We've agreed to build a home robot with two arms on a wheeled base, five a year. The buyer is an integrator who fits each one to a single customer's flat, where it fetches things, puts them away and opens the fridge for someone who can't. They look after it there too, so batteries must come out on site without lifting the robot.

Each hand has to hold 2 kg anywhere within reach, if only for a few seconds at full stretch. I want at least 850 mm from shoulder joint to finger tips, hands that work from 400 mm off the floor up to a 1.7 m shelf, and a grip that takes a 100 mm jar. It should see both hands and most of the room. Keep it under 110 kg, under 1.9 m tall when it's working, and able to pass a 750 mm doorway. It needs 0.8 m/s, and kitchens are tight, so it must also go sideways and turn on the spot. There are 10 mm thresholds and a 1 in 12 ramp. People must be able to stop it at the robot or from across the room, and then it mustn't roll away or fold up. Somebody will spill a drink on it.

It runs 2.4 hours at an average of 700 W, from the 28.8 V BB-2590 packs the site already keeps (127 x 112 x 62 mm, 294 Wh each). Their software needs an 18-core mainboard and a two-slot graphics card, 267 x 112 mm, both on board. We're a machine shop: we can't mould carbon fibre, and we have no five-axis mill.

---

Two numbers shape this robot: 2 kg at the end of a long arm, and hands that work from 400 mm to 1.7 m. Everything above the base has to be carried by something that moves, over a footprint that passes a 750 mm door.

**Getting the shoulders up, down and forward**

A telescopic column would cover the height with little motor torque. But it keeps the shoulders at one distance from the worktop, so the arms would do their work straight, where they are weakest. I choose a folding torso: yaw, three pitches, yaw. Moving the upper 30 kg forward by 200 mm shifts the centre of mass of a 100 kg robot by 60 mm, and the wheels stand 165 mm ahead of the middle.

The pitch links are 410 and 365 mm between axes. They lie side by side, 160 mm apart, so they fold past each other, and the zigzag brings the chest back to the middle. The foot stands 185 mm ahead of the base's middle, because the lower link leans back. With that link level, the upper one 45 degrees forward and the chest 30 degrees forward, the shoulders are at 695 + 258 + 268 = 1,221 mm.

About 35 kg, loads included, hangs on the lowest pitch joint, so each 100 mm of lean asks 34 N m. I estimate 295 N m at worst. A size 25 strain-wave set of 160:1 with a 69 mm frameless motor gives 1.25 x 160 x 0.7 = 140 N m rated, and 300 N m at 2.7 N m of motor torque. A planetary gearhead would bring backlash, which a metre of arm multiplies. All five torso joints use this one drive, so five robots need 25 alike. Its crossed-roller bearing, 80 x 96 x 8, takes 670 N m static. The housing and flange are turned 7075; the bearing hub and rotor shaft are ground 42CrMo4.

The links are sand castings in A356, machined where they fit. Billet links with these crossing barrels want five axes. The tube is 114 mm across with a 5 mm wall: 300 N m over a section modulus of 44,700 mm³ is 7 MPa, so casting sets the wall, not strength. The elbow windows are weaker than the tube and need a load test. Printed PA12 caps close them and give access to the drives.

**Two kilos at arm's length**

Each arm has seven axes. From the shoulder's bend to the finger tips it measures 120 + 207 + 207 + 104 + 104 + 248 = 990 mm. The load sits 930 mm out, so 2 kg ask 18 N m there, and the arm's own weight brings it to an estimated 35. Bought actuators with slip rings are the quick way to build an arm, but the 74.5 mm size peaks at 30 N m and the 58 mm size at 7. The wrist's bend is asked about 7.4.

Larger actuators would mean larger shells on both sides of these joints. Instead I build the two bend joints from parts, to the same seats and screws: a size 17 gear set for 37 N m at the shoulder and a size 11 for 11 N m at the wrist. They have no slip ring; a bend joint doesn't turn endlessly, so a flat cable twists in its hollow shaft. The elbow stays bought, since 30 N m is enough there (2 kg at 603 mm ask 12, and the forearm's weight adds less than the whole arm's 17), and so far the roll joints, which do turn endlessly, are bought too.

The arm shells are investment castings with 1.6 mm walls, since carbon fibre is out. That wall can't hold countersunk screws or a true bore, so turned 6061 cuffs are glued into both ends.

The gripper has two fingers of two links, pulled by cords from one bus servo. At the rated 1.5 N m on a 4.5 mm winding radius, each cord pulls 167 N; on a 10 mm arm at the knuckle that is 1.7 N m, or 19 N at the middle of the tip pad. Two pads at a friction of 0.6 hold 23 N against a weight of 19.6 N. That is thin, so the tips also curl round an object that bears on the first links, and the servo has more in hand for moments. A friction grip should hold twice the weight, so the servo must be rated at 2.7 N m, return springs included, and its peak held to today's 6, because the spool's bearings stand no more than 7. Which servo gives that, and how it sits on the palm, has to be worked out. Fingers and palm are sintered PA12, which takes cord tunnels and spring pockets without tooling.

The neck uses two of the small actuators. The head carries two fisheye cameras for the room and four depth cameras for the hands.

**A base that goes any way**

Two driven wheels and castors can't go sideways. Mecanum wheels can, but their rollers are poor on thresholds. I use four wheels that each steer and drive, 330 x 300 mm apart, which is as wide as a 500 mm skin allows: the turning module clears it by about 3 mm. On the ramp, 104 kg pull with 85 N, or 1.9 N m a wheel; the drives are rated at 11.

Six packs give 1,764 Wh, which is 2.5 hours at 700 W. They stand in one row across the base, low between the wheels, on a tray that slides out sideways. It hangs low enough to leave 55 mm between the packs' plugs and the chassis plate; 30 mm higher it would leave 25, and a hand is about 30 mm thick. The mainboard and graphics card sit above them on rubber mounts and take up to 470 W.

The frame is two laser-cut 6061 plates joined by six posts. The skin is ABS sheet bent hot over a form, which suits five a year. Foam kerbs on the top plate lead spills to two drain tubes.

Feeds and fieldbus for the torso drives pass through their hollow shafts, in tubes of 11.9 mm bore. The arms' and head's supply and data make a 14 mm loom that won't fit, so it hangs outside from chest to deck. It can snag, so it must be clipped along the links, with short loops only at the joints; their twist has to be tested. Where the clips sit, and how long each loop is, has to be worked out.

**Stopping**

A button on the front and a radio stop both reach a two-channel safety relay. It has the computer halt the axes, and 1.5 s later drops two contactors in series; spring brakes then close in torso and wheels. The wheel brakes hold 4 x 3 / 0.09 = 133 N.

**Building and opening it**

Wheel modules go under the chassis plate first, then batteries, boards and computer. The torso drives are built on the bench and stacked upward with their links, cables threaded as we go. Elbow caps and the base's skin come next, then chest frame, neck, arms, chest covers and head. For the packs, the loom is unplugged at the deck, the panels and shells come off with M4 screws, then six plugs are pulled and two tray screws come out.

**Check against the brief**

- 2 kg in each hand: missed in two poses. Straight out sideways it should hold for moments, with an estimated 35 N m against the gear's 37; to be tested. Straight ahead, the shoulder's roll actuator is asked about 35 N m of its 30, so the limit there is about 1.4 kg. With the wrist bent square and level, the forearm roll holds about 1.9 kg. Both rolls must take drives built like the bends', with end stops in place of slip rings: 11 N m at the forearm, and at the shoulder the stronger gear named under stopping. The chest's socket, 58 mm wide behind its seat, must be bored out for that drive's 62. Nearer in, the hand must hold for longer, on rated torques of 16 N m at the shoulder's bend, 12 at the elbow and 5 at the wrist's bend, which a level hand asks for 7.4 wherever it is; how long the drives stand more than their rating has to be worked out.
- Reach: met, 990 mm against 850.
- Hands at 400 mm and 1.7 m: met for the joints' travel. At 400 mm the finger tips reach about 550 mm ahead of the shoulders, but how much of that the lean limit leaves with loaded hands has to be worked out; the working posture puts the shoulders near 1,470 mm.
- 100 mm jar: it fits, with 145 mm between the open tips. Whether the fingers hold it, and 2 kg, is to be tested. Twice the weight of 2 kg in a friction grip is missed: 23 N of 39.
- Opening the fridge: not shown. Each finger tip has a hook for the handle; the door's pull has to be measured, and hook, arm and balance checked against it.
- Sight of hands and room: to be tested.
- Mass: met as drawn, 100 kg against 110; what the parts still missing add has to be summed. Working height: met, 1.7 m with the head bowed and about 1.8 m with it raised, against 1.9. Straight up it would be 2.07 m, a posture the lean limit must bar for balance.
- Doorway: met, about 560 mm across the shoulders with the upper arms hanging, against 750.
- Speed: met, 1.0 m/s against 0.8. Sideways and on the spot: met, since all four wheels steer without end stops.
- Thresholds: 16 mm of clearance, but there is no suspension, so climbing is to be tested.
- Ramp: met for the drives and the brakes. With one wheel off the ground, brakes of 2.5 N m a wheel would give 83 N against 85; those of 3 N m hold 100 N. They are no stronger, because all four, closing at speed, pull 133 N, where 104 x 9.81 x tan 10° = 180 N would tip a robot that just stands on 10 degrees. I estimate that it tips at 11.5 degrees in the working posture with both hands loaded, against a slope of 4.8. The joints alone could tip it, so a safety controller, apart from the buyer's software, must limit the lean to what would still stand on 10 degrees. Until then safety from tipping is missed: which unit does this, and how it reads the torso's angles, has to be worked out.
- Stopping: met at the robot; the radio's range is to be tested. After a stop, rolling is met, on three wheels too. Folding is missed. In the worst pose the torso brake holds 1.6 x 160 = 256 N m against 295; the lean limit must bar that pose, and those it leaves ask no more than 229. The arms have no brakes and sink. Their first six joints need spring brakes, and deeper shells, since at most 9 mm is free behind the bends' drives. The four brakes beyond the shoulder, at a guess of 100 g each, bring its 35 N m to 36.6, so its bend and roll need a gear for 44, a fifth more.
- Spills: to be tested.
- Run time: met with new packs, 2.5 hours against 2.4. The site's own packs must still hold 280 of their 294 Wh each; they have to be measured, and weak ones replaced. Packs out on site: met. The tray slides out once six plugs are pulled, three from each side; the farthest is 213 mm in from the chassis plate's edge, and a hand has 55 mm of height to reach it. Mainboard and card on board: met for room, with 30 mm between card and top plate; whether two 80 mm fans carry off their 470 W is to be tested.

The torso gear is the other thin spot: it bears 229 N m at each start and stop, so the lean limit must bar every pose that asks more once starting and stopping are added, not only the one of 295 N m.

The arms' brakes, the lean limit, the loom's clips, the grip servo, the roll drives, the shoulder gear and the deeper arm shells aren't in the model below yet, and hold up its release.

design.py (build123d, millimetres) builds the pieces and their assembly, and ends with product, the parts list, where each made piece names the folder of its shop programs. Its other words: bodies: what moves as one, the first standing still; joins: how the copies of a body hold; joints: a tree, each at 0 in the pose drawn; stops: copies that meet at the end of a range; couples: gears, screws, belts and cables; rolls: how it runs on the floor; springs: their two ends; cables: drawn only; order: each copy with the way it comes from, and how far; show: about six seconds of the product at work; along: threaded on before the wire is fixed; yearly: how many are made in a year; spec: the ratings, loads, sizes and flows of such a product; drives: what moves each axis; tools: tool points with their payload. Part 1 of 6:

FILE: design.py
"""Two-armed home robot: four steered wheels, a folding five-axis torso, two seven-axis arms with grippers, and a pan-tilt head."""

import math
from collections import defaultdict
from functools import cache
from typing import NamedTuple

from build123d import *


TORSO_POSE = (6, -64, 103, -31, 1)
ARM_POSE = {"left": (182, -81, 84, 64, 165, -32, 180), "right": (-10, 82, -138, -131, 118, -62, -39)}
ARM_STRETCHED = {"left": (90, 0, 84, 0), "right": (-90, 0, -138, 0)}
NECK_POSE = (-14, 49)
FINGER_POSE = {"left": 8, "right": -6.5}
TORSO_RANGE = (170, 100, 150, 120, 170)
ARM_RANGE = (None, 133, None, 150, None, 115, None)
PAN_RANGE, TILT_RANGE, FINGER_RANGE, TIP_RANGE = (-90, 90), (-40, 80), (-6.5, 33.5), 60

# ---- Base skin
BASE_L, BASE_W, BASE_R = 530, 500, 90
SKIRT_Z, DECK_Z, RIM_Z = 62, 497, 520
SHELL_T, PANEL_T, DECK_T, SEAM_X, SEAM_GAP = 5, 3, 3, 35, 0.6
VENT_GAP = 5  # the fans draw air in under the skirt and blow it out all round the deck
PANELS = {1: (90, 125, 365), -1: (-22, 128, 452)}  # front and rear: x of the ends, lower edge, upper edge
PANEL_R, PANEL_SCREW_Z, SHELL_HOLE = 65, (265, 340), 5.5
SHELL_SCREW_Z = 302  # behind the panels, so that a shell stays on when its panel comes off
SERVICE_Y, SERVICE_W, SERVICE_RIM = 90, 110, 25  # windows behind the panels
PORT_W, PORT_Z, PORT_DEPTH = 70, (436, 508), 22
STOP_AT, CHARGE_AT, SWITCH_AT = (14, 470), (-21, 452), (-21, 481)  # y, z in the port box
LOOM_D, LOOM_AT, LOOM_THREAD = 14, (-175, 10), 20  # x, y in the deck

# ---- Base frame
FRAME_L, FRAME_W, FRAME_R = BASE_L - 2 * SHELL_T - 2, BASE_W - 2 * SHELL_T - 2, BASE_R - SHELL_T - 1
CHASSIS_Z, CHASSIS_T, TOP_Z, TOP_T = 231, 10, 420, 12
FLOOR_Z, LOFT_Z = CHASSIS_Z + CHASSIS_T, TOP_Z + TOP_T
POST_W, POST_T, POST_H, POST_X, POST_PITCH = 40, 20, TOP_Z - FLOOR_Z, 150, 22
PACK_L, PACK_W, PACK_H, PACKS, PACK_SOCKET_X = 112, 62, 127, 6, 38  # BB-2590 battery
TRAY_Z, TRAY_T, TRAY_L, TRAY_LIP, TRAY_W = 41, 2, 450, 20, PACK_L + 8  # so low that a hand reaches the packs' plugs under the chassis plate
HANGER_AT, STRAP_X, STRAP_Y, STRAP_W, STRAP_T, STRAP_PILLAR = (69, 212), -15, 191, 30, 10, 130
RAIL_X, RAIL_T, RAIL_EAR, TRAY_LOCK_X, TRAY_GRIP = (32, 66), 4, 10, 45, (56, 16)
PC_TRAY_L, PC_TRAY_W, PC_TRAY_T, PC_TRAY_H, MOUNT_H = 286, 176, 2, 110, 15
MOUNT_AT, BOARD_AT, PC_PILLAR = (128, 72), (100, 74), 10
CARD_L, CARD_H, CARD_T, CARD_Y, CARD_SCREW_Z = 267, 112, 38, -45, (45, 95)  # two-slot PCI Express card
STACK_AT, POWER_Y, POWER_L, POWER_W = (196, 47), 176, 170, 116
POWER_HOLES = [(x, y) for y in (53, -53) for x in (-80, 0, 80)]
CONVERTER_Y, CONVERTER_L, CONVERTER_W, CONVERTER_H = (-140, -202), 130, 55, 36
FAN_AT, FAN_W, FAN_T, FAN_HOLES = [(-70, 0), (30, 0)], 80, 25, 71.5
# Units on the top plate: x and y of the middle, length, width, height
LOFT_UNITS = {"Network switch": ((-20, 130), 110, 70, 24), "Radio": ((-160, -110), 110, 70, 24), "Safety relay": ((140, 160), 110, 70, 24),
              "Shunt regulator": ((-155, 110), 100, 45, 30), "Charger": ((0, -160), 160, 80, 40)}
CONTACTOR_AT, CONTACTOR_SIZE, CONTACTOR_POLES = (24, 180), (40, 40, 58), 18  # these and the fuse block hang under it
FUSE_BLOCK_Y, FUSE_BLOCK_SIZE, EAR_L = -150, (80, 40, 28), 12
CABLE_WINDOW_L, CABLE_WINDOW_W, CABLE_WINDOW_R, PACK_WINDOW_Y = {"Long": 150, "Short": 64}, 22, 8, 98
SEAL_T, SEAL_SQUEEZE, SEAL_SLIT, LEAD_PITCH, FAN_LEAD_X, RADIO_LEAD_X, GAUGE_LEAD_X, LOOM_LEAD_R = 10, 0.5, 0.5, 18, 25, -68, -50, 6.5  # foam in the top plate's windows, and where leads pass it
KERB_INSET, KERB_W, BAY_AT, DRAINS, DRAIN_D = 22, 5, (115, 38), [(-250, 100), (250, -100)], 10
DECK_PILLARS = [(205, 180), (205, -180), (-205, 180), (-205, -180), (-20, 215), (-20, -215), (95, 45)]
FILLER_PILLARS = [(245, -42), (245, -118)]
PCB_T = 1.6

# ---- Wheel module
WHEEL_X, WHEEL_Y, WHEEL_R, WHEEL_W, HUB_R, HUB_WEB = 165, 150, 90, 40, 78, (-22, -14)  # a steered tyre passes the skin by 3
GEARHEAD_D, GEARHEAD_FLANGE, GEARHEAD_HOLES, HUB_CIRCLE, HUB_PILOT = 64, 66, 27, 15.75, 20
LEG_Y, LEG_T, LEG_W, LEG_FOOT_Z, LEG_SCREW_X = 24, 12, 88, 22, (-36, -14, 14, 36)
GUARD_W, GUARD_D, GUARD_H, GUARD_T, GUARD_Z, GUARD_SCREWS = 80, 42, 39, 2, 16, (22, 38)
CROWN_Z, CROWN_T, CROWN_R, CROWN_CHANNEL = 185, 15, 32, (14, 10)
CROWN_TOP, GEAR_BOSS_D, GEAR_BOSS_H = CROWN_Z + CROWN_T, 52, 3  # the gear's boss lets the crown pass 3.5 under the pinion
PHASE_D, SIGNAL_D = 2.5, 4  # a wheel motor's leads: each phase 2.1 mm2 in PTFE, and nine cores of 0.14 mm2 for its encoder and brake
MODULE, GEAR_TEETH, PINION_TEETH, GEAR_T, BACKLASH = 1.5, 60, 20, 10, 0.1
GEAR_Z, GEAR_CENTRES, STEER_MOTOR_TURN = CROWN_TOP + GEAR_BOSS_H, MODULE * (GEAR_TEETH + PINION_TEETH) / 2, 45
SPINDLE_D, SPINDLE_BORE, SPINDLE_CIRCLE, SPINDLE_FLANGE = 25, 14, 19, 8
STEER_BEARING, STEER_BEARING_Z = (25, 32, 47, 12), (224, 252)  # 6005: bore, inner ring, outside, width
STEER_BODY_D, STEER_FLANGE_D, STEER_FLANGE_T, STEER_CIRCLE, CAP_CIRCLE = 62, 86, 8, 37, 27.3
STEER_TOP_Z = STEER_BEARING_Z[1] + STEER_BEARING[3]
NUT_T, SPINDLE_TOP_Z, STEER_CAP_H = 7, 277, 22
STEER_MOTOR_D, STEER_MOTOR_L, STEER_MOTOR_CIRCLE, STEER_SHAFT_D = 42, 112, 17.5, 12
PINION_HUB_D, PINION_L, PINION_SCREW_Z, PINION_RECESS, END_WASHER = 24, 21, 15, (16, 4), (4.3, 15, 1.2)
KEY_W, KEY_L, KEY_FLOOR_R, KEYWAY_R = 4, 14, 3.5, 7.8  # DIN 6885 A

# ---- Torso
FOOT_X, FOOT_Y, ANKLE_Z = 185, -80, 695
LONG_ELBOW, SHORT_ELBOW, WAIST_L = 205, 160, 150
BARREL_R, TUBE_R, CAST_WALL, FACE, BAND = 58, 57, 5, 60, 40
FOOT_L, LOWER_L, UPPER_L = ANKLE_Z - LOFT_Z - BAND, 2 * LONG_ELBOW, LONG_ELBOW + SHORT_ELBOW
ELBOW_FLANGE, ELBOW_SEAT, ELBOW_REACH, SEAM_W, LAND_W, GUSSET_X = 9, 7, 33, 14, 28, 105
WINDOW_Z, RIM_LAND, CAP_R, CAP_H, CAP_WALL, CAP_SEAT = 9, 2.5, 59, 26, 2.5, 3
CAP_EDGE, CAP_EDGE_Z, CAP_PLAY = 1.2, -32, 0.7  # a rim under a cap's point keeps the edge so thick, and clears the tube
CAPS = {"long": (16.5, 15, 108, 31), "short": (21.5, 20, 52, 38)}  # slope of the seat, slope of the flat, x and y of the screws
PILOT_D, BOLT_R, BOLTS, DOWEL_R, DOWEL_D = 86, 47.5, 8, 50, 4
COLLAR_D, COLLAR_H, COLLAR_SCREW_Z = 106, 18, 11

# ---- Torso drive: z runs from the housing's face to the output's
RING_GEAR_D, RING_GEAR_Z, RING_GEAR_T, RING_GEAR_CIRCLE, RING_GEAR_BOLTS = 85, 3.5, 10, 37.5, 16  # size 25 strain-wave set
CUP_R, CUP_BOSS_D, CUP_BOSS_Z, CUP_CIRCLE, CUP_BOLTS, SHIM_T, RATIO = 31.4, 40, (39, 43.5), 15, 8, 0.2, 160
CUP_DOWELS, CUP_DOWEL_CIRCLE, CUP_DOWEL_Z, CUP_DOWEL_L = 4, 16.8, 36.5, 14  # spring pins between the cup's screws, through flange, cup and retainer
ROLLER_BORE, ROLLER_PITCH_D, ROLLER_D, ROLLER_T, ROLLER_SHOULDERS = 80, 87, 96, 8, (84, 91)  # CRBS 808 crossed-roller bearing: 670 N m static, against 300 at most
ROLLER_Z, CLAMP_GAP, CLAMP_PILOT = 20.5, 0.1, 1.5  # a clamp is centred by its bearing, and stops short of its own face, so that it bears on the ring
OUTER_CLAMP_CIRCLE, INNER_CLAMP_CIRCLE, INNER_CLAMP_LIP, CLAMP_BOLTS = 52, 37, 2, 12
BEARING_HUB_BORE, BEARING_HUB_TOP, BEARING_HUB_CIRCLE = 65, 35.5, 36.5
SEAL_CORD, SEAL_GROOVE = 1.5, (1.25, 1.8)  # O-ring 85 x 1.5, which the hub passes at 0.04 m/s; the groove's depth from the hub, and its width
RIM_TOP_Z, FLANGE_Z, HUB_Z = 32, 32.5, 51
STATOR_D, STATOR_Z, MAGNET_BORE, MAGNET_Z = 69, (-35, -8), 30, (-31, -12)
MOTOR_BODY_D, MOTOR_END_Z, SHIELD_Z, SHIELD_FRONT_Z, SHIELD_HUB_D, SHIELD_CIRCLE = 85, -38, -45, -36, 44, 38.5
ROTOR_BEARING, ROTOR_BEARING_Z = (25, 28.8, 37, 7), (-41, -6.5)  # 6805: bore, inner ring, outside, width
ROTOR_CLAMP_D, ROTOR_CLAMP_LIP, ROTOR_CLAMP_CIRCLE, CAM_HUB_Z = 60, 1, 25, 3
SHAFT_Z, SHAFT_BORE, CAM_CIRCLE, BRAKE_SEAT_D, BRAKE_FLATS, RING_SEAT_D = (-57, 6), 15.5, 10.25, 23, 21, 21
BRAKE_D, BRAKE_T, BRAKE_CIRCLE, BRAKE_HUB_Z = 62, 12, 27.5, -54
WAVE_WASHER, WASHER_ROOM = (29.4, 36.6, 0.46), 2  # bore, outside, strip; fitted height. It is 3.8 high when free, and gives 53 N/mm
TUBE_D, TUBE_PLAY, TUBE_BORE, TUBE_Z, BUSH_D, BUSH_L = 14, 0.05, 11.9, (-67.5, 49), 16, 10  # ISO 3547 bush; the play is ground off the tube
BOARD_D, BOARD_BORE, ENCODER_SLOT, PILLARS, BASE_PILLARS = 85, 18, 15.5, (16, 6), (16, 30)
CODE_RINGS, CODE_GAP = {"motor": (35, 13.5), "output": (30, 11.2)}, 1.3  # a ring's diameter and its sensor's radius; 0.9 of chip and 0.4 of air
LEAD_TURN, MOTOR_LEAD_R, BRAKE_LEAD_R, LEAD_NOTCH_R, LEAD_NOTCH_W, LEAD_BUSH_D = 210, 32.8, 27.7, 29.5, 7, 5
# On the servo drive, seen from its parts. The three power plugs lie flat: place of the pins, turn, mated length, width. The loop plug passes the supply on to the next drive
FLAT_PLUGS, PLUG_H = {"Supply plug": ((12.5, 0), 0, 20.5, 10.2), "Loop plug": ((12.5, -15), 0, 20.5, 10.2), "Motor plug": ((9, 33), 180, 22, 11.9)}, 5.2
PLUG_PINS, PLUG_PIN_D = {"Supply plug": (-2.5, 2.5), "Loop plug": (-2.5, 2.5), "Motor plug": (-3.5, 0, 3.5)}, 1.6
TIE_X, TIE_SPAN, TIE_W, TIE_T, TIE_HOLE = 22.5, 4.4, 1.8, 0.8, 2.2  # a cable tie behind a plug, through two holes in the board
DRIVE_PLUGS = {"bus in": (7, -33), "bus out": (-3, -33), "brake": (-28, 3), "encoder": (-26, -13), "read head": (-32, -13), "encoder board": (-28.5, -5.5)}

# ---- Chest: origin on the shoulder line
SHOULDER_H, WAIST_Y, ROOT_Y, PAN_Z = 120, 78, 124, 22
CHEST_D, CHEST_W, CHEST_R, CHEST_Z, COVER_T = 124, 280, 30, (-144, -58, 50), 3
NOTCH_W, NOTCH_Z, BIB_DEPTH, BIB_FLANK = 96, 26, 6, 10
LOBE_AT, LOBE_SLOPE, LOBE_R, LOBE_FOOT_Z, BACK_PLATE_D = (-98, 0, -3), 30, 64, -80, 112
CHEST_PLATE_T, CHEST_PLATE_W, CHEST_PLATE_L, UPRIGHT_T, UPRIGHT_FOOT_X, NECK_PLATE_Z, NECK_PLATE_T = 10, 114, 267, 12, 51, -24, 10
SOCKET_CIRCLE, NECK_SCREW_X, COVER_SCREW_X, TUB_SCREWS = 20, 47, 25, [(30, -105), (-30, -105), (50, 10), (-50, 10)]
CONTROLLER_Y, CONTROLLER_W, CONTROLLER_H, HEAD_LEADS_X = -22, 86, 20, -48


# ---- Arms
class Size(NamedTuple):
    """An arm actuator, and the shells that are screwed to it."""
    name: str
    seat: float  # diameter of the actuator
    seat_l: float  # length of each half at that diameter
    step: float
    half_l: float
    r: float  # outside of the shells
    dome: float
    screws: int  # on each side of the joint
    screw: float
    screw_z: float
    band_w: float
    cuff_z: float  # where the cuff's collar ends and the shell begins


LARGE = Size("Large", 74.5, 16, 56, 30, 42, 41, 6, 3, 7, 22, 11.5)
SMALL = Size("Small", 58, 14, 42, 25, 32.5, 34, 4, 2.5, 6.2, 18.4, 10)
ACTUATORS = (LARGE, LARGE, LARGE, LARGE, SMALL, SMALL, SMALL)
SHELL_GAP, BAND_T, BAND_GRIP, SEAT_PLAY, CUFF_WALL, CUFF_LIP = 2.5, 1.5, 0.2, 0.3, 1.25, 2
SHELL_WALL, WALL_TAPER, NECK_BLEND, SHELL_SECTIONS, GLUE_GAP = 1.6, 14, 3, 24, 0.25
# Each shell: length, size at its cup, size at its socket, and rows along it of (x, half width, low side, high side)
SHELLS = {
    "Shoulder shell": (105, LARGE, LARGE, [(0, 31, 13, 45), (26, 33, 13, 46), (46, 33, 11, 46), (62, 34, -12, 45), (76, 36, -34, 43), (92, 42, -42, 42)]),
    "Upper arm yoke": (120, LARGE, LARGE, [(-6, 24, 15, 47), (24, 25, 14, 47), (47, 25, 12, 46), (62, 26, -4, 45), (76, 28, -25, 44), (90, 33, -36, 43), (106, 42, -42, 42)]),
    "Upper arm shell": (207, LARGE, LARGE, [(0, 35, 13, 46), (45, 35, 12, 47), (80, 34, -2, 47), (120, 37, -22, 45), (160, 41, -37, 43), (190, 42, -42, 42)]),
    "Forearm shell": (207, LARGE, SMALL, [(0, 33, 13, 45), (45, 30, 12, 46), (80, 27, 2, 45), (120, 28, -9, 44), (160, 31, -19, 43), (190, 32.5, -22.5, 42.5)]),
    "Wrist shell": (104, SMALL, SMALL, [(0, 26, 11, 37), (20, 26, 11, 38), (37, 26, 10, 38), (52, 28, -6, 37), (68, 31, -25, 34), (86, 32.5, -32.5, 32.5)]),
}
SIDE_OFFSET = defaultdict(int, {"Forearm shell": 10})  # of the socket, along the bending axis
ARM_SHELLS = ("Shoulder shell", "Upper arm yoke", "Upper arm shell", "Forearm shell", "Wrist shell", "Wrist shell")


# ---- Bend drives of shoulder and wrist, built from parts, since the stock actuators can't hold 2 kg at full stretch. z runs from the joint's plane toward the output
class Bend(NamedTuple):
    """A strain-wave set, a frameless motor and a slim crossed-roller bearing, between an actuator's two seats."""
    name: str
    size: Size
    ratio: int
    rating: tuple  # rated and peak torque, speed
    gear: tuple  # ring gear: outside, spigot, radius of its screws
    cup: tuple  # flexspline: radius, length from the ring gear's seat
    boss: tuple  # of the flexspline: outside, bore
    boss_screws: tuple  # radius, count, thread
    roller: tuple  # bore, inner ring, outside, width
    stator: tuple  # outside, length
    magnets: tuple  # outside, length
    nose_circle: float
    rim_circle: float


# The gears set both ratings. At 65 %, the motors' 0.25 and 0.7 N m make 22 and 62 at the shoulder, and 0.1 and 0.3 N m make 7 and 21 at the wrist
SHOULDER_BEND = Bend("Shoulder", LARGE, 136, (16, 37, 36), (60, 48, 27), (21.8, 12.5), (27, 11), (9.75, 8, 4), (50, 55, 61, 5), (50, 16), (30, 8), 19.5, 33.1)  # size 17, CRBT 505 A
WRIST_BEND = Bend("Wrist", SMALL, 110, (5, 11, 48), (40, 30.5, 17.5), (14.1, 18.5), (18, 6.2), (6, 6, 3), (30, 35, 41, 5), (38, 12), (22, 6), 11.4, 24.5)  # size 11, CRBT 305 A
BENDS = {1: SHOULDER_BEND, 5: WRIST_BEND}  # by their place in ACTUATORS
BEND_FACE_Z, BEND_CLAMP_Z, BEND_ROLLER_Z, BEND_LIP = -3.5, (-3, -0.5), (-1.8, 3.2), 1.2  # the lip is a shoulder's width on a ring of the bearing
GEAR_SEAT_Z, BEND_GEAR_T, BEND_GEAR_BOLTS, BEND_BOSS_T, BEND_PILOT = (4.9, 9.5), 5, 8, 2, 1.5
BEND_COVER_Z, BEND_RIM, BEND_WALL, BEND_WEB_Z, BEND_STATOR_Z = (18.1, 20), 1.75, 6, -7, -7.5
QUILL_BEARING, QUILL_BEARING_Z, QUILL_END_PLAY = (12, 13.8, 18, 4), (-6, 0.7), 0.15  # 6701: bore, inner ring, outside, width
QUILL_D, QUILL_BORE, QUILL_FLAT, QUILL_CAM_Z, QUILL_HUB_D = 10, 7, 4.5, (6, 14), 14
SLEEVE_TUBE, BEND_CODE_RINGS, BEND_CODE_T, BEND_CODE_GAP = (6, 0.5), {"motor": 17, "output": 14}, 2, 1  # the cable tube's outside and wall; the code rings' outsides
DRIVER_H, DRIVER_SOCKET_X, NARROW_RIBBON = 3.5, 13, 1.8

# ---- Wrist stack and gripper
WRIST_RING_W, SLEEVE_L, ADAPTER_Z, ADAPTER_WEB, ADAPTER_POCKET, ADAPTER_SCREW_Z, SERVO_LEAD_Z = 6.6, 62, (53, 63), 3.5, 47, 57, 44
SENSOR_D, SENSOR_T, SENSOR_CIRCLE, TOOL_T, TOOL_SCREW_Y = 45, 16, 16, 6, 15
PALM_L, PALM_W, PALM_H, PALM_BACK, PLATE_T, PALM_PLATE_T = 70, 72, 24, 5, 3, 1.5
KNUCKLE_X, KNUCKLE_Y, PROXIMAL_L, DISTAL_L, FINGER_T, FINGER_H = 58, 24, 55, 50, 20, 22
TONGUE_R, TONGUE_H, CLEVIS_H, PIN_D, SPRING_R, SPRING_H, WIRE_D = 7, 14.4, 15, 4, 4.5, 5.2, 0.9
CORD_ARM, TIP_CORD_ARM, GUIDE_AT = 10, 2.7, (48, -14.5)  # a load on the pad keeps the tip straight, and one on the first link lets it curl
SERVO_X, SERVO_SIZE, SPOOL_Y, SPOOL_D, HORN_D, HORN_CIRCLE = 31, (40.2, 61.1, 34), 17.5, 8, 28, 11  # MX-64 bus servo
SPOOL_BEARING, SPOOL_BEARING_RIM, CORD_ROOM = (8, 10.2, 16, 5), (18, 1.1), 5  # F688, one on each side of the cords: each takes 150 N at the rated grip and 590 at stall, of 710 static
CORD_RATIO = round(CORD_ARM / (SPOOL_D / 2 + 0.5), 2)
PAD_T, PAD_W, PAD_X, HOOK_T, HOOK_POCKET, HOOK_SCREW_X = 1.5, 17, (16, 50), 8, 1.5, (31, 42)
LINK_PAD_X, PALM_PAD_SUNK = (16, 40), 1

# ---- Head: origin on the tilt axis
HEAD_L, HEAD_W, HEAD_Z, HEAD_R = 135, 165, (37, 97), 18
LID_L, LID_W, LID_T, LID_SCREWS = 112, 128, 4, (25, 59.5, (-19, 0))
EYE_Y, EYE_D, EYE_PROUD, EYE_Z = 35, 42, 4, sum(HEAD_Z) / 2
CAMERA_W, CAMERA_X, CAMERA_PLATE_T, HEAD_SLOT_X = 29, (14, 44), 4, -57
CAMERA_PLATE_Z = EYE_Z - CAMERA_W / 2 - CAMERA_PLATE_T
HEAD_SCREWS, HEAD_STUD, WEB_Y, HUB_X, IMU_X = [(6, -24), (-13, -24)], (-3, 30), 11, (-42, -20), 29
CHEEK_R, CHEEK_T = 44, 4
DEPTH_SIZE, DEPTH_AT, DEPTH_ROWS, DEPTH_YAW, DEPTH_PITCH, DEPTH_HOLES = (20, 99, 23), (40, 54), (118, 151), 22, 18, 45
USB_SHELLS, USB_DEPTH = {"C": (8.25, 2.4), "Micro-B": (12.2, 1.8)}, 6  # USB Type-C and USB 3 Micro-B
USB_BODY, USB_WINDOW, USB_LEAD_D = (12.35, 6.5, 20), (16, 10), 3.5  # the largest overmould that Type-C allows, and the way for it
ANGLED_BODY, ANGLED_TAIL, ANGLED_LEAD_Z, HUB_L, HUB_TOP_Y = (16, 7, 13), 14, 9, 104, (32, 14, -32, -14)
DEPTH_FOOT, DEPTH_WALL, DEPTH_SLOT_X, DEPTH_VENT = [(11, -22), (11, 22)], (-24, -6), -31, (66, 4)

# ---- Fasteners: pitch, clearance hole, cap head, counterbore, key
METRIC = {2.5: (0.45, 2.9, 4.5, 5, 2), 3: (0.5, 3.4, 5.5, 6.2, 2.5), 4: (0.7, 4.5, 7, 8, 3), 5: (0.8, 5.5, 8.5, 9.5, 4), 6: (1, 6.6, 10, 11, 5)}
TAPPING_D, TAPPING_PILOT, SLIP, SEAT_SLIP = 2.9, 2.3, 0.04, 0.14
LOW = (Align.CENTER, Align.CENTER, Align.MIN)


# ---- Modelling aids
class Holes(NamedTuple):
    """Like holes. Each place is a mouth, with its z pointing out of the material."""
    places: list
    d: float
    depth: float
    kind: str = "plain"  # plain, tapped or reamed
    blind: bool = False
    bore: tuple = ()  # counterbore: diameter, depth
    sink: float = 0  # diameter of a 90 degree countersink

    @property
    def drill(self):
        return round(self.d - METRIC[self.d][0], 2) if self.kind == "tapped" else round(self.d - 0.2, 1) if self.kind == "reamed" else self.d

    @property
    def drill_depth(self):
        return self.depth + (0 if not self.blind else round(3 * METRIC[self.d][0], 1) if self.kind == "tapped" else 1 if self.kind == "reamed" else 0)


def clear(places, m, depth, sunk=0):
    """Clearance holes for screws of size m, counterbored so deep."""
    return Holes(places, METRIC[m][1], depth, bore=(METRIC[m][3], sunk) if sunk else ())


def countersunk(places, m, depth):
    """Countersunk holes; the heads lie 0.3 under the surface."""
    return Holes(places, METRIC[m][1], depth, sink=round(2.24 * m + 0.6, 2))


def tapped(places, m, depth, blind=False):
    return Holes(places, m, depth, "tapped", blind)


def spin(angle):
    return Rot(0, 0, angle)


FLIP = Rot(180, 0, 0)


def frame(origin, x, z):
    return Location(Plane(origin, x_dir=x, z_dir=z))


def circle_of(r, count, z=0, start=0, below=False):
    """Places on a bolt circle, looking up or down."""
    return [spin(start + 360 * k / count) * Pos(r, 0, z) * (FLIP if below else Location()) for k in range(count)]


def radial(r, count, z, start=0):
    """Places round a cylinder, looking outward."""
    return [spin(start + 360 * k / count) * Pos(r, 0, z) * Rot(0, 90, 0) for k in range(count)]


def spots(points, z=0, below=False):
    return [Pos(x, y, z) * (FLIP if below else Location()) for x, y in points]


def corners(x, y, at=(0, 0)):
    return [(at[0] + i * x, at[1] + j * y) for i, j in ((1, 1), (-1, 1), (-1, -1), (1, -1))]


def moved(place, places):
    return [place * p for p in places]


def sunk(places, depth):
    return [p * Pos(0, 0, -depth) for p in places]


def chamfered(profile):
    """The points of a profile of (r, z) and (r, z, chamfer)."""
    out = []
    for before, p, after in zip([profile[-1], *profile], profile, [*profile[1:], profile[0]]):
        ways = [Vector(q[0] - p[0], q[1] - p[1]).normalized() * p[2] for q in (before, after)] if len(p) > 2 else [Vector()]
        out += [(round(p[0] + w.X, 4), round(p[1] + w.Y, 4)) for w in ways]
    return out


def half_section(profile):
    return Face(Wire.make_polygon([(r, 0, z) for r, z in chamfered(profile)]))


def ring(r0, r1, z0, z1, edge=0):
    """The profile of a ring or, with r0 = 0, of a disc; edge chamfers its outside."""
    more = (edge,) if edge else ()
    return [(r0, z0), (r1, z0, *more), (r1, z1, *more), (r0, z1)]


def turn(profile, mode=Mode.ADD, at=Location()):
    """Revolves a profile about z."""
    add(at * Solid.revolve(half_section(profile), 360, Axis.Z), mode=mode)


def drill(*patterns):
    for h in patterns:
        r, tip = h.d / 2, h.drill / 2 / math.tan(math.radians(59))
        mouth = [(h.bore[0] / 2, 0), (h.bore[0] / 2, -h.bore[1]), (r, -h.bore[1])] if h.bore else [(h.sink / 2 + 0.15, 6), (h.sink / 2 + 0.15, 0.15), (r, r - h.sink / 2)] if h.sink else [(r, 0)]
        core = [(h.drill / 2, -h.depth), (h.drill / 2, -h.drill_depth)] if h.drill_depth > h.depth else []
        tool = Solid.revolve(half_section([(0, mouth[0][1]), *mouth, (r, -h.depth), *core, (0, -h.drill_depth - tip * h.blind)]), 360, Axis.Z)
        add([place * tool for place in h.places], mode=Mode.SUBTRACT)


def block(x, y, z, mode=Mode.ADD):
    """A box between two x, two y and two z."""
    add(Solid.make_box(x[1] - x[0], y[1] - y[0], z[1] - z[0], Plane((x[0], y[0], z[0]))), mode=mode)


def threads(*patterns):
    """The tapped holes of a bought unit."""
    return [{"male": False, "d": h.d, "pitch": METRIC[h.d][0], "from": list(p.position), "to": list((p * Pos(0, 0, -h.depth)).position)} for h in patterns for p in h.places]


def through_rows(rows, x):
    """The row at x, on curves that pass through the rows and never overshoot them."""
    if x >= rows[-1][0]:
        return rows[-1][1:]
    k = max(i for i, row in enumerate(rows) if row[0] <= x)
    rate = lambda i, c: (rows[i + 1][c] - rows[i][c]) / (rows[i + 1][0] - rows[i][0]) if 0 <= i < len(rows) - 1 else 0
    slope = lambda i, c: 2 * rate(i - 1, c) * rate(i, c) / (rate(i - 1, c) + rate(i, c)) if rate(i - 1, c) * rate(i, c) > 0 else 0
    h = rows[k + 1][0] - rows[k][0]
    t = (x - rows[k][0]) / h
    return [(1 + 2 * t) * (1 - t) ** 2 * rows[k][c] + t * (1 - t) ** 2 * h * slope(k, c) + t * t * (3 - 2 * t) * rows[k + 1][c] + t * t * (t - 1) * h * slope(k + 1, c) for c in (1, 2, 3)]


def oval(x, half, low, high):
    """An ellipse across x."""
    points = [Vector(x, half * math.sin(k * math.pi / 12), (high + low) / 2 - (high - low) / 2 * math.cos(k * math.pi / 12)) for k in range(24)]
    return Wire([Edge.make_spline(points, periodic=True, parameters=list(range(25)))])


def gear_outline(teeth):
    """Involute teeth of 20 degrees; the first lies on x."""
    pitch_r = MODULE * teeth / 2
    base_r, root_r, tip_r = pitch_r * math.cos(math.radians(20)), pitch_r - 1.25 * MODULE, pitch_r + MODULE
    involute = lambda r: math.sqrt(max(r * r / base_r ** 2 - 1, 0)) - math.acos(min(base_r / r, 1))
    half = lambda r: (math.pi * MODULE / 2 - BACKLASH) / (2 * pitch_r) + involute(pitch_r) - involute(r)
    at = lambda r, a: Vector(r * math.cos(a), r * math.sin(a))
    start_r, edges = max(base_r, root_r), []
    radii = (start_r, (start_r + tip_r) / 2, tip_r)
    for k in range(teeth):
        a, step = 2 * math.pi * k / teeth, 2 * math.pi / teeth
        edges += [Edge.make_three_point_arc(*(at(r, a + s * half(r)) for r in radii)) for s in (-1, 1)]
        edges += [Edge.make_line(at(root_r, a + s * half(root_r)), at(base_r, a + s * half(root_r))) for s in (-1, 1) if base_r > root_r]
        edges.append(Edge.make_three_point_arc(at(tip_r, a - half(tip_r)), at(tip_r, a), at(tip_r, a + half(tip_r))))
        edges.append(Edge.make_three_point_arc(at(root_r, a + half(root_r)), at(root_r, a + step / 2), at(root_r, a + step - half(root_r))))
    return Face(Wire(edges))


# ---- Standard parts
def make_screw(kind, m, length):
    """A cap, button, countersunk or set screw."""
    _, _, head, _, key = METRIC[m]
    shank = [(0, -length), (m / 2, -length, 0.12 * m)]
    top = {"cap": m, "button": 0.55 * m}.get(kind, 0)
    heads = {"cap": [(m / 2, 0), (head / 2, 0), (head / 2, m, 0.1 * m), (0, m)],
             "button": [(m / 2, 0), (0.95 * m, 0), (0.95 * m, 0.08 * m), (0.86 * m, 0.22 * m), (0.39 * m, top), (0, top)],
             "countersunk": [(m / 2, -0.62 * m), (1.12 * m, 0), (0, 0)],
             "set": [(m / 2, 0), (0, 0)]}
    with BuildPart() as screw:
        turn(shank + heads[kind])
        with BuildSketch(Plane.XY.offset(top)):
            RegularPolygon((key if kind == "cap" else 0.5 * m if kind == "set" else 0.62 * m) / 2, 6, major_radius=False)
        extrude(amount=-(0.55 if kind == "cap" else 0.42) * m, mode=Mode.SUBTRACT)
    return screw.part


def make_tapping_screw(length):
    with BuildPart() as screw:
        turn([(0, -length), (0.3, -length), (TAPPING_D / 2, 2.3 - length), (TAPPING_D / 2, 0), (2.75, 0), (2.75, 1.4), (1.8, 2.4), (0, 2.4)])
        with BuildSketch(Plane.XY.offset(2.4)):
            Rectangle(2.9, 0.7)
            Rectangle(0.7, 2.9)
        extrude(amount=-1.3, mode=Mode.SUBTRACT)
    return screw.part


def make_dowel(length):
    with BuildPart() as dowel:
        turn(ring(0, DOWEL_D / 2, 0, length, 0.4))
    return dowel.part


def make_insert():
    with BuildPart() as insert:
        turn(ring(2, 2.5, -8, 0))
    return insert.part


def make_clinch_nut():
    with BuildPart() as nut:
        turn([(2, -0.9), (2.7, -0.9), (2.7, 0), (3.95, 0), (3.95, 2), (2, 2)])
    return nut.part


def pillar_holes(m, length, stud):
    depth = min(3 * m, length - 1 if stud else length / 2)
    return [tapped([Pos(0, 0, length)], m, depth)] + ([] if stud else [tapped([FLIP], m, depth)])


# Hexagon spacers: thread, length, stud
SPACERS = {"Pillar M3x16": (3, 16, 5), "Pillar M3x6": (3, 6, 5), "Pillar M3x30": (3, 30, 5), "Spacer M3x10": (3, 10, 0), "Pillar M5x65": (5, 65, 8), "Pillar M5x130": (5, 130, 0), "Hanger M6x190": (6, 190, 9)}


def make_pillar(m, length, stud):
    """A hexagon spacer, tapped at the top, with a stud or a second tapped hole below."""
    with BuildPart() as pillar:
        with BuildSketch():
            RegularPolygon({3: 5, 5: 8, 6: 13}[m] / 2, 6, major_radius=False, rotation=0)
        extrude(amount=length)
        if stud:
            turn(ring(0, m / 2, -stud, 0))
        drill(*pillar_holes(m, length, stud))
    return pillar.part


def make_bearing_ring(sizes, outer):
    bore, inner, outside, width = sizes
    with BuildPart() as race:
        turn(ring(inner / 2 + 0.05, outside / 2, 0, width, 0.3) if outer else ring(bore / 2, inner / 2, 0, width))
        r, middle = inner / 2 + 0.05 * outer, width / 2
        turn([(r, middle - 1.4), (r, middle + 1.4), (r - 0.6, middle + 0.8), (r - 0.6, middle - 0.8)], Mode.ADD if outer else Mode.SUBTRACT)
    return race.part


# ---- Torso drive
def bolts(z, below=False):
    return circle_of(BOLT_R, BOLTS, z, 180 / BOLTS, below)


def dowel_hole(z, below=False, tight=False):
    return Holes(circle_of(DOWEL_R, 1, z, 0, below), DOWEL_D + (-0.02 if tight else 0.03), 5.5 if not tight else 5, "reamed", True)


def front_seat():
    return ROTOR_BEARING_Z[1] + ROTOR_BEARING[3]


ROTOR_SEAT_R = ROTOR_BEARING[2] / 2 - 0.01  # N7
ROLLER_TOP, ROLLER_SEAT_R = ROLLER_Z + ROLLER_T, ROLLER_D / 2 + 0.01  # H6
HOUSING_TOP, WEB_Z = ROLLER_TOP - CLAMP_PILOT - CLAMP_GAP, (ROTOR_BEARING_Z[1] + CLAMP_PILOT + CLAMP_GAP, 2.5)
DRIVE_HOUSING = [
    (STATOR_D / 2 + 0.02, MOTOR_END_Z, 0.5), (MOTOR_BODY_D / 2, MOTOR_END_Z, 0.5), (MOTOR_BODY_D / 2, -9), ((PILOT_D - SEAT_SLIP) / 2, -8), ((PILOT_D - SEAT_SLIP) / 2, 0),
    (BARREL_R, 0, 0.5), (BARREL_R, HOUSING_TOP, 0.2), (ROLLER_SEAT_R, HOUSING_TOP, 0.5), (ROLLER_SEAT_R, ROLLER_Z), (ROLLER_SHOULDERS[1] / 2, ROLLER_Z), (ROLLER_SHOULDERS[1] / 2, ROLLER_Z - 3),
    (RING_GEAR_D / 2 + 0.01, ROLLER_Z - 3, 0.5), (RING_GEAR_D / 2 + 0.01, RING_GEAR_Z), (32, RING_GEAR_Z), (32, WEB_Z[1]), (16.5, WEB_Z[1]), (16.5, front_seat()), (ROTOR_SEAT_R, front_seat()),
    (ROTOR_SEAT_R, WEB_Z[0], 0.4), (32, WEB_Z[0]), (32, STATOR_Z[1]), (STATOR_D / 2 + 0.02, STATOR_Z[1])]
RING_GEAR_SCREWS = circle_of(RING_GEAR_CIRCLE, RING_GEAR_BOLTS, RING_GEAR_Z)
OUTER_CLAMP_SCREWS = circle_of(OUTER_CLAMP_CIRCLE, CLAMP_BOLTS, RIM_TOP_Z, 180 / CLAMP_BOLTS)
ROTOR_CLAMP_Z = ROTOR_BEARING_Z[1] - ROTOR_CLAMP_LIP
ROTOR_CLAMP_SCREWS = circle_of(ROTOR_CLAMP_CIRCLE, 4, ROTOR_CLAMP_Z, 45, True)
SHIELD_SCREWS = circle_of(SHIELD_CIRCLE, 3, MOTOR_END_Z, 0, True)
DRIVE_HOUSING_HOLES = [tapped(RING_GEAR_SCREWS, 4, 7.5, True), tapped(sunk(OUTER_CLAMP_SCREWS, RIM_TOP_Z - HOUSING_TOP), 4, 8.5, True), tapped(sunk(ROTOR_CLAMP_SCREWS, WEB_Z[0] - ROTOR_CLAMP_Z), 2.5, WEB_Z[1] - WEB_Z[0]),
                       tapped(bolts(0, True), 5, 10, True), dowel_hole(0, True, True), tapped(SHIELD_SCREWS, 3, 7, True)]


def make_drive_housing():
    with BuildPart() as housing:
        turn(DRIVE_HOUSING)
        drill(*DRIVE_HOUSING_HOLES)
    return housing.part


ROTOR_CLAMP = [(16.5, ROTOR_CLAMP_Z, 0.2), (ROTOR_CLAMP_D / 2, ROTOR_CLAMP_Z, 0.3), (ROTOR_CLAMP_D / 2, WEB_Z[0] - CLAMP_GAP, 0.3), (ROTOR_BEARING[2] / 2 + 0.03, WEB_Z[0] - CLAMP_GAP, 0.3),
               (ROTOR_BEARING[2] / 2 + 0.03, ROTOR_BEARING_Z[1]), (16.5, ROTOR_BEARING_Z[1])]
ROTOR_CLAMP_HOLES = [countersunk(ROTOR_CLAMP_SCREWS, 2.5, ROTOR_CLAMP_LIP + CLAMP_PILOT)]


def make_rotor_clamp():
    """Holds the front bearing against its shoulder, so that this takes the wave generator's 240 N of thrust both ways."""
    with BuildPart() as clamp:
        turn(ROTOR_CLAMP)
        drill(*ROTOR_CLAMP_HOLES)
    return clamp.part


def spacer_profile(bearing, z0, z1, lead_in):
    """A sleeve beside a bearing's inner ring."""
    r0, r1 = bearing[0] / 2 + 0.05, bearing[1] / 2 - 0.2
    return [(r0, z0, lead_in), (r1, z0, 0.2), (r1, z1, 0.2), (r0, z1, lead_in)]


ROTOR_SPACER = spacer_profile(ROTOR_BEARING, front_seat(), CAM_HUB_Z, 0.3)


def make_rotor_spacer():
    """Shuts the front bearing's inner ring in between the shaft's shoulder and the wave generator."""
    with BuildPart() as spacer:
        turn(ROTOR_SPACER)
    return spacer.part


SEAL_LAND_R, HUB_SEAT_R = ROLLER_SHOULDERS[0] / 2, ROLLER_BORE / 2 - 0.005  # h5
BEARING_HUB_Z, INNER_CLAMP_Z = ROLLER_Z + CLAMP_PILOT + CLAMP_GAP, ROLLER_Z - INNER_CLAMP_LIP
BEARING_HUB = [(BEARING_HUB_BORE / 2, BEARING_HUB_Z, 0.3), (HUB_SEAT_R, BEARING_HUB_Z, 0.5), (HUB_SEAT_R, ROLLER_TOP), (SEAL_LAND_R, ROLLER_TOP), (SEAL_LAND_R, BEARING_HUB_TOP, 0.8), (BEARING_HUB_BORE / 2, BEARING_HUB_TOP, 0.5)]
FLANGE_SCREWS, INNER_CLAMP_SCREWS = circle_of(BEARING_HUB_CIRCLE, CLAMP_BOLTS, HUB_Z), circle_of(INNER_CLAMP_CIRCLE, CLAMP_BOLTS, INNER_CLAMP_Z, 180 / CLAMP_BOLTS, True)
BEARING_HUB_HOLES = [tapped(sunk(FLANGE_SCREWS, HUB_Z - BEARING_HUB_TOP), 4, 8, True), tapped(sunk(INNER_CLAMP_SCREWS, BEARING_HUB_Z - INNER_CLAMP_Z), 3, 6, True)]


def make_bearing_hub():
    """Carries the output flange in the crossed-roller bearing; the seal runs on its shoulder."""
    with BuildPart() as hub:
        turn(BEARING_HUB)
        drill(*BEARING_HUB_HOLES)
    return hub.part


INNER_CLAMP = [(BEARING_HUB_BORE / 2, INNER_CLAMP_Z), (SEAL_LAND_R, INNER_CLAMP_Z, 0.3), (SEAL_LAND_R, ROLLER_Z), (ROLLER_BORE / 2 - 0.03, ROLLER_Z),
               (ROLLER_BORE / 2 - 0.03, ROLLER_Z + CLAMP_PILOT, 0.3), (BEARING_HUB_BORE / 2, ROLLER_Z + CLAMP_PILOT, 0.3)]
INNER_CLAMP_HOLES = [countersunk(INNER_CLAMP_SCREWS, 3, INNER_CLAMP_LIP + CLAMP_PILOT)]


def make_inner_clamp():
    with BuildPart() as clamp:
        turn(INNER_CLAMP)
        drill(*INNER_CLAMP_HOLES)
    return clamp.part


OUTER_CLAMP_BORE, OUTER_CLAMP_RELIEF = 2 * SEAL_LAND_R + 0.4, 0.3  # it clears the hub and the inner ring
OUTER_CLAMP = [(ROLLER_SEAT_R + 0.01, HOUSING_TOP + CLAMP_GAP, 0.3), (BARREL_R, HOUSING_TOP + CLAMP_GAP, 0.2), (BARREL_R, RIM_TOP_Z, 0.4), (OUTER_CLAMP_BORE / 2, RIM_TOP_Z),
               (OUTER_CLAMP_BORE / 2, ROLLER_TOP + OUTER_CLAMP_RELIEF), (ROLLER_SHOULDERS[1] / 2, ROLLER_TOP + OUTER_CLAMP_RELIEF), (ROLLER_SHOULDERS[1] / 2, ROLLER_TOP), (ROLLER_SEAT_R + 0.01, ROLLER_TOP)]
OUTER_CLAMP_HOLES = [countersunk(OUTER_CLAMP_SCREWS, 4, RIM_TOP_Z - HOUSING_TOP - CLAMP_GAP)]
SEAL_Z = (ROLLER_TOP + OUTER_CLAMP_RELIEF + RIM_TOP_Z) / 2


def make_outer_clamp():
    """Holds the crossed-roller bearing in the housing, and carries the seal."""
    depth, width = SEAL_GROOVE
    with BuildPart() as clamp:
        turn(OUTER_CLAMP)
        turn(ring(SEAL_LAND_R, SEAL_LAND_R + depth, SEAL_Z - width / 2, SEAL_Z + width / 2), Mode.SUBTRACT)
        drill(*OUTER_CLAMP_HOLES)
    return clamp.part


CABLE_TUBE_R = (TUBE_D - TUBE_PLAY) / 2
OUTPUT_FLANGE = [
    (SEAL_LAND_R + 0.02, FLANGE_Z, 0.4), (BARREL_R, FLANGE_Z, 0.4), (BARREL_R, BAND, 0.5), ((PILOT_D - SEAT_SLIP) / 2, BAND), ((PILOT_D - SEAT_SLIP) / 2, HUB_Z, 1),
    (TUBE_BORE / 2, HUB_Z, 1), (TUBE_BORE / 2, TUBE_Z[1]), (CABLE_TUBE_R + 0.04, TUBE_Z[1]), (CABLE_TUBE_R + 0.04, CUP_BOSS_Z[1], 0.4),
    (CUP_BOSS_D / 2 + 0.02, CUP_BOSS_Z[1]), (CUP_BOSS_D / 2 + 0.02, 42, 0.3), (BEARING_HUB_BORE / 2, 42), (BEARING_HUB_BORE / 2, BEARING_HUB_TOP, 0.4), (SEAL_LAND_R + 0.02, BEARING_HUB_TOP)]
OUTPUT_FLANGE_HOLES = [tapped(bolts(BAND), 5, BAND - FLANGE_Z), Holes(circle_of(DOWEL_R, 1, BAND), DOWEL_D - 0.02, BAND - FLANGE_Z, "reamed"),
                       clear(FLANGE_SCREWS, 4, HUB_Z - BEARING_HUB_TOP), tapped(circle_of(CUP_CIRCLE, CUP_BOLTS, HUB_Z, 180 / CUP_BOLTS), 6, HUB_Z - CUP_BOSS_Z[1]),
                       Holes(circle_of(CUP_DOWEL_CIRCLE, CUP_DOWELS, HUB_Z), DOWEL_D, HUB_Z - CUP_BOSS_Z[1])]


def make_output_flange():
    with BuildPart() as flange:
        turn(OUTPUT_FLANGE)
        drill(*OUTPUT_FLANGE_HOLES)
    return flange.part


JOURNAL_R, SEAL_SEAT_R, SEAL_L = ROTOR_BEARING[0] / 2 + 0.005, 9, 3  # journals are ground to k5
BUSH_Z = (SHAFT_Z[0] + SEAL_L, SHAFT_Z[0] + SEAL_L + BUSH_L)
ROTOR_SHAFT = [
    (SEAL_SEAT_R, SHAFT_Z[0], 0.2), (RING_SEAT_D / 2 - 0.02, SHAFT_Z[0], 0.3), (RING_SEAT_D / 2 - 0.02, BRAKE_HUB_Z), (BRAKE_SEAT_D / 2 - 0.02, BRAKE_HUB_Z, 0.3), (BRAKE_SEAT_D / 2 - 0.02, ROTOR_BEARING_Z[0] - 1),
    (JOURNAL_R, ROTOR_BEARING_Z[0] - 1, 0.4), (JOURNAL_R, ROTOR_BEARING_Z[0] + ROTOR_BEARING[3]), (14.2, ROTOR_BEARING_Z[0] + ROTOR_BEARING[3]), (14.2, -33), (MAGNET_BORE / 2 - 0.03, -31.5),
    (MAGNET_BORE / 2 - 0.03, MAGNET_Z[1]), (17, MAGNET_Z[1]), (17, -9, 0.4), (14.2, -9), (14.2, ROTOR_BEARING_Z[1]), (JOURNAL_R, ROTOR_BEARING_Z[1]), (JOURNAL_R, SHAFT_Z[1], 0.4),
    (SHAFT_BORE / 2, SHAFT_Z[1]), (SHAFT_BORE / 2, BUSH_Z[1]), (BUSH_D / 2, BUSH_Z[1]), (BUSH_D / 2, BUSH_Z[0], 0.3), (SEAL_SEAT_R, BUSH_Z[0])]
CAM_SCREWS = circle_of(CAM_CIRCLE, 4, SHAFT_Z[1], 45)
ROTOR_SHAFT_HOLES = [tapped(CAM_SCREWS, 2.5, 7, True)]
BRAKE_FLAT_Z = ROTOR_BEARING_Z[0] - 1

def make_rotor_shaft():
    with BuildPart() as shaft:
        turn(ROTOR_SHAFT)
        for y in ((BRAKE_FLATS / 2, 20), (-20, -BRAKE_FLATS / 2)):
            block((-20, 20), y, (SHAFT_Z[0], BRAKE_FLAT_Z), Mode.SUBTRACT)
        drill(*ROTOR_SHAFT_HOLES)
    return shaft.part


SHIELD_HUB_Z = ROTOR_BEARING_Z[0] + ROTOR_BEARING[3]
FLOATING_SEAT_R, WASHER_Z = ROTOR_BEARING[2] / 2 + 0.01, ROTOR_BEARING_Z[0] - WASHER_ROOM  # G6: the rear bearing slides against a wave washer
LEAD_WAY = spin(LEAD_TURN) * Pos(MOTOR_LEAD_R, 0)
END_SHIELD = [(14, SHIELD_Z, 0.3), (MOTOR_BODY_D / 2, SHIELD_Z, 0.5), (MOTOR_BODY_D / 2, MOTOR_END_Z, 0.3), (STATOR_D / 2, MOTOR_END_Z), (STATOR_D / 2, SHIELD_FRONT_Z, 0.4),
              (SHIELD_HUB_D / 2, SHIELD_FRONT_Z), (SHIELD_HUB_D / 2, SHIELD_HUB_Z, 0.4), (FLOATING_SEAT_R, SHIELD_HUB_Z, 0.4), (FLOATING_SEAT_R, WASHER_Z), (14, WASHER_Z)]
BRAKE_SCREWS = circle_of(BRAKE_CIRCLE, 3, SHIELD_Z, 0, True)
BOARD_SCREWS = circle_of(SHIELD_CIRCLE, 3, 0, 60)
SHIELD_PILLARS = [Pos(0, 0, SHIELD_Z) * p * FLIP for p in BOARD_SCREWS]
END_SHIELD_HOLES = [clear(sunk(SHIELD_SCREWS, SHIELD_Z - MOTOR_END_Z), 3, MOTOR_END_Z - SHIELD_Z), tapped(BRAKE_SCREWS, 3, SHIELD_FRONT_Z - SHIELD_Z),
                    tapped(SHIELD_PILLARS, 3, MOTOR_END_Z - SHIELD_Z), Holes([LEAD_WAY * Pos(0, 0, SHIELD_Z) * FLIP], LEAD_BUSH_D, SHIELD_FRONT_Z - SHIELD_Z)]


def make_end_shield():
    with BuildPart() as shield:
        turn(END_SHIELD)
        drill(*END_SHIELD_HOLES)
    return shield.part


def make_wave_washer():
    bore, outside, t = WAVE_WASHER
    rise = (WASHER_ROOM + 0.2 - t) / 2
    rims = [Edge.make_spline([(spin(a) * Pos(d / 2, 0, WASHER_Z + rise * (1 + math.cos(math.radians(3 * a))))).position for a in range(0, 360, 15)], periodic=True) for d in (bore, outside)]
    with BuildPart() as washer:
        add(Solid.extrude(Face.make_surface_from_curves(*rims), (0, 0, t)))
    return washer.part


RETAINER_Z, SHIM_Z = CUP_BOSS_Z[0] - 4, CUP_BOSS_Z[1] - SHIM_T
RETAINER_D, RETAINER_BORE = 46, 15
CUP_RETAINER = [(RETAINER_BORE / 2, RETAINER_Z, 0.3), (RETAINER_D / 2, RETAINER_Z, 0.4), (RETAINER_D / 2, CUP_BOSS_Z[0], 0.5), (9.97, CUP_BOSS_Z[0]), (9.97, CUP_BOSS_Z[1] - 1, 0.4), (RETAINER_BORE / 2, CUP_BOSS_Z[1] - 1)]
CUP_SCREWS = circle_of(CUP_CIRCLE, CUP_BOLTS, RETAINER_Z, 180 / CUP_BOLTS, True)
CUP_DOWEL_HOLES = Holes(circle_of(CUP_DOWEL_CIRCLE, CUP_DOWELS, RETAINER_Z, 0, True), DOWEL_D, CUP_BOSS_Z[1] - RETAINER_Z)
CUP_RETAINER_HOLES = [clear(CUP_SCREWS, 6, CUP_BOSS_Z[0] - RETAINER_Z), CUP_DOWEL_HOLES]


def make_cup_retainer():
    with BuildPart() as retainer:
        turn(CUP_RETAINER)
        drill(*CUP_RETAINER_HOLES)
    return retainer.part


def make_spring_pin():
    """ISO 8748, as fitted; it is 4.3 across when free, and gives to the scatter of the holes. Four carry 450 N m in shear."""
    with BuildPart() as pin:
        turn(ring(DOWEL_D / 4, DOWEL_D / 2 + 0.02, 0, CUP_DOWEL_L, 0.4))
    return pin.part


def make_lead_bush():
    with BuildPart() as bush:
        turn(ring(1.8, LEAD_BUSH_D / 2 - 0.03, SHIELD_Z, MOTOR_END_Z - 0.5, 0.3))
    return bush.part


def make_cable_tube():
    with BuildPart() as tube:
        turn(ring(TUBE_BORE / 2, CABLE_TUBE_R, *TUBE_Z))
    return tube.part


def make_tube_bush():
    """Centres the free end of the cable tube, and its code ring, in the rotor shaft. Pressed in, it closes to 14.02, which leaves 0.07 of play."""
    r0, r1 = TUBE_D / 2 + 0.03, BUSH_D / 2 + 0.02
    with BuildPart() as bush:
        turn([(r0, BUSH_Z[0]), (r1, BUSH_Z[0]), (r1, BUSH_Z[1], 0.2), (r0, BUSH_Z[1], 0.6)])
    return bush.part


def make_ring_gear():
    with BuildPart() as gear:
        turn(ring(CUP_R + 0.1, RING_GEAR_D / 2, RING_GEAR_Z, RING_GEAR_Z + RING_GEAR_T, 0.5))
        drill(clear(sunk(RING_GEAR_SCREWS, -RING_GEAR_T), 4, RING_GEAR_T))
    return gear.part


def make_flexspline():
    with BuildPart() as cup:
        turn([(CUP_R - 0.8, 4), (CUP_R, 4), (CUP_R, 15), (CUP_R - 0.3, 16), (CUP_R - 0.3, 41, 1.5), (CUP_BOSS_D / 2, 41), (CUP_BOSS_D / 2, SHIM_Z, 0.4), (10, SHIM_Z),
              (10, CUP_BOSS_Z[0]), (CUP_BOSS_D / 2, CUP_BOSS_Z[0]), (CUP_BOSS_D / 2, 40.4), (CUP_R - 0.8, 40.4, 1.2)])
        drill(clear(CUP_SCREWS, 6, HUB_Z - RETAINER_Z), CUP_DOWEL_HOLES)
    return cup.part


def make_friction_shim():
    """Trebles the torque that the cup's screws carry, to about 750 N m."""
    with BuildPart() as shim:
        turn(ring(10.5, CUP_BOSS_D / 2 - 0.2, SHIM_Z, CUP_BOSS_Z[1]))
        drill(clear(CUP_SCREWS, 6, HUB_Z - RETAINER_Z), CUP_DOWEL_HOLES._replace(d=DOWEL_D + 0.2))
    return shim.part


CAM_WEB = 4


def make_wave_generator():
    """The elliptical cam in its thin bearing."""
    with BuildPart() as cam:
        with BuildSketch(Plane.XY.offset(4.5)):
            Ellipse(CUP_R - 0.85, CUP_R - 1.3)
        extrude(amount=9)
        turn(ring(0, 16, CAM_HUB_Z, SHAFT_Z[1]))
        turn([(0, CAM_HUB_Z), (JOURNAL_R, CAM_HUB_Z), (JOURNAL_R, SHAFT_Z[1]), (SHAFT_BORE / 2, SHAFT_Z[1]), (SHAFT_BORE / 2, SHAFT_Z[1] + CAM_WEB), (21, SHAFT_Z[1] + CAM_WEB), (21, 14), (0, 14)], Mode.SUBTRACT)
        drill(clear(sunk(CAM_SCREWS, -CAM_WEB), 2.5, CAM_WEB))
    return cam.part


ROLLER_MID = ROLLER_Z + ROLLER_T / 2


def make_roller_outer_ring():
    r = ROLLER_PITCH_D / 2 + 0.05
    with BuildPart() as race:
        turn([*ring(r, ROLLER_D / 2, ROLLER_Z, ROLLER_TOP, 0.4), (r, ROLLER_MID + 2), (r - 2, ROLLER_MID), (r, ROLLER_MID - 2)])
    return race.part


def make_roller_inner_ring():
    r0, r = ROLLER_BORE / 2, ROLLER_PITCH_D / 2
    with BuildPart() as race:
        turn([(r0, ROLLER_Z, 0.4), (r, ROLLER_Z), (r, ROLLER_MID - 2), (r - 2, ROLLER_MID), (r, ROLLER_MID + 2), (r, ROLLER_TOP), (r0, ROLLER_TOP, 0.4)])
    return race.part


def make_output_seal():
    with BuildPart() as seal:
        with Locations((0, 0, SEAL_Z)):
            Torus(SEAL_LAND_R + SEAL_GROOVE[0] / 2, SEAL_CORD / 2)
    return seal.part


def make_tube_seal():
    z, lip, rim = SHAFT_Z[0], TUBE_D / 2 - 0.25, SEAL_SEAT_R + 0.1
    with BuildPart() as seal:
        turn([(lip, z + 1.5), (8, z), (rim, z), (rim, z + SEAL_L), (8, z + SEAL_L), (lip, z + 2.2)])
    return seal.part


def make_stator():
    """Laminations between potted end windings."""
    z0, z1 = STATOR_Z
    with BuildPart() as stator:
        turn([(23, z0, 1), (STATOR_D / 2, z0, 0.3), (STATOR_D / 2, z1, 0.5), (23, z1, 1), (23, MAGNET_Z[1] - 0.5), (21.2, MAGNET_Z[1] - 0.5), (21.2, MAGNET_Z[0] + 0.5), (23, MAGNET_Z[0] + 0.5)])
        with BuildSketch(Plane.XY.offset(z0)):
            with PolarLocations(21.2, 18):
                Rectangle(3, 1.6)
        extrude(amount=z1 - z0, mode=Mode.SUBTRACT)
    return stator.part


def make_magnet_rotor():
    with BuildPart() as rotor:
        turn(ring(MAGNET_BORE / 2, 20.7, *MAGNET_Z, 0.3))
    return rotor.part


BRAKE_SUNK = 3.2


def make_brake_body():
    """Coil, armature and pressure plate."""
    z = SHIELD_Z
    with BuildPart() as body:
        turn([(19.5, z - BRAKE_T), (BRAKE_D / 2, z - BRAKE_T, 0.5), (BRAKE_D / 2, z), (19.5, z), (19.5, z - 1.5), (24.5, z - 1.5), (24.5, z - 4), (19.5, z - 4)])
        drill(clear(sunk(BRAKE_SCREWS, -BRAKE_T), 3, BRAKE_T, BRAKE_SUNK))
    return body.part


def make_brake_disc():
    """Friction disc on its hub, which floats along the shaft's two flats, 1 clear of the end shield and of the code ring."""
    z = SHIELD_Z
    with BuildPart() as disc:
        turn([(0, BRAKE_HUB_Z + 1), (15.5, BRAKE_HUB_Z + 1), (15.5, z - 3.9), (24.4, z - 3.9), (24.4, z - 1.6), (15.5, z - 1.6), (15.5, z - 1), (0, z - 1)])
        with BuildSketch(Plane.XY.offset(BRAKE_HUB_Z)):
            Circle(BRAKE_SEAT_D / 2)
            Rectangle(BRAKE_SEAT_D, BRAKE_FLATS + SLIP, mode=Mode.INTERSECT)
        extrude(amount=BRAKE_FLAT_Z - BRAKE_HUB_Z, mode=Mode.SUBTRACT)
    return disc.part


# The two code rings lie on either side of the encoder board. Each has a master and a nonius track of poles 1.5 wide at most, whose field dies out within the board
ENCODER_Z = SHIELD_Z - PILLARS[0] - PCB_T


def make_motor_encoder_ring():
    r, z = CODE_RINGS["motor"][0] / 2, ENCODER_Z + PCB_T + CODE_GAP
    with BuildPart() as encoder:
        turn([(9.5, z), (r, z), (r, SHAFT_Z[0]), (13, SHAFT_Z[0]), (13, BRAKE_HUB_Z), (RING_SEAT_D / 2, BRAKE_HUB_Z, 0.3), (RING_SEAT_D / 2, SHAFT_Z[0]), (9.5, SHAFT_Z[0])])
    return encoder.part
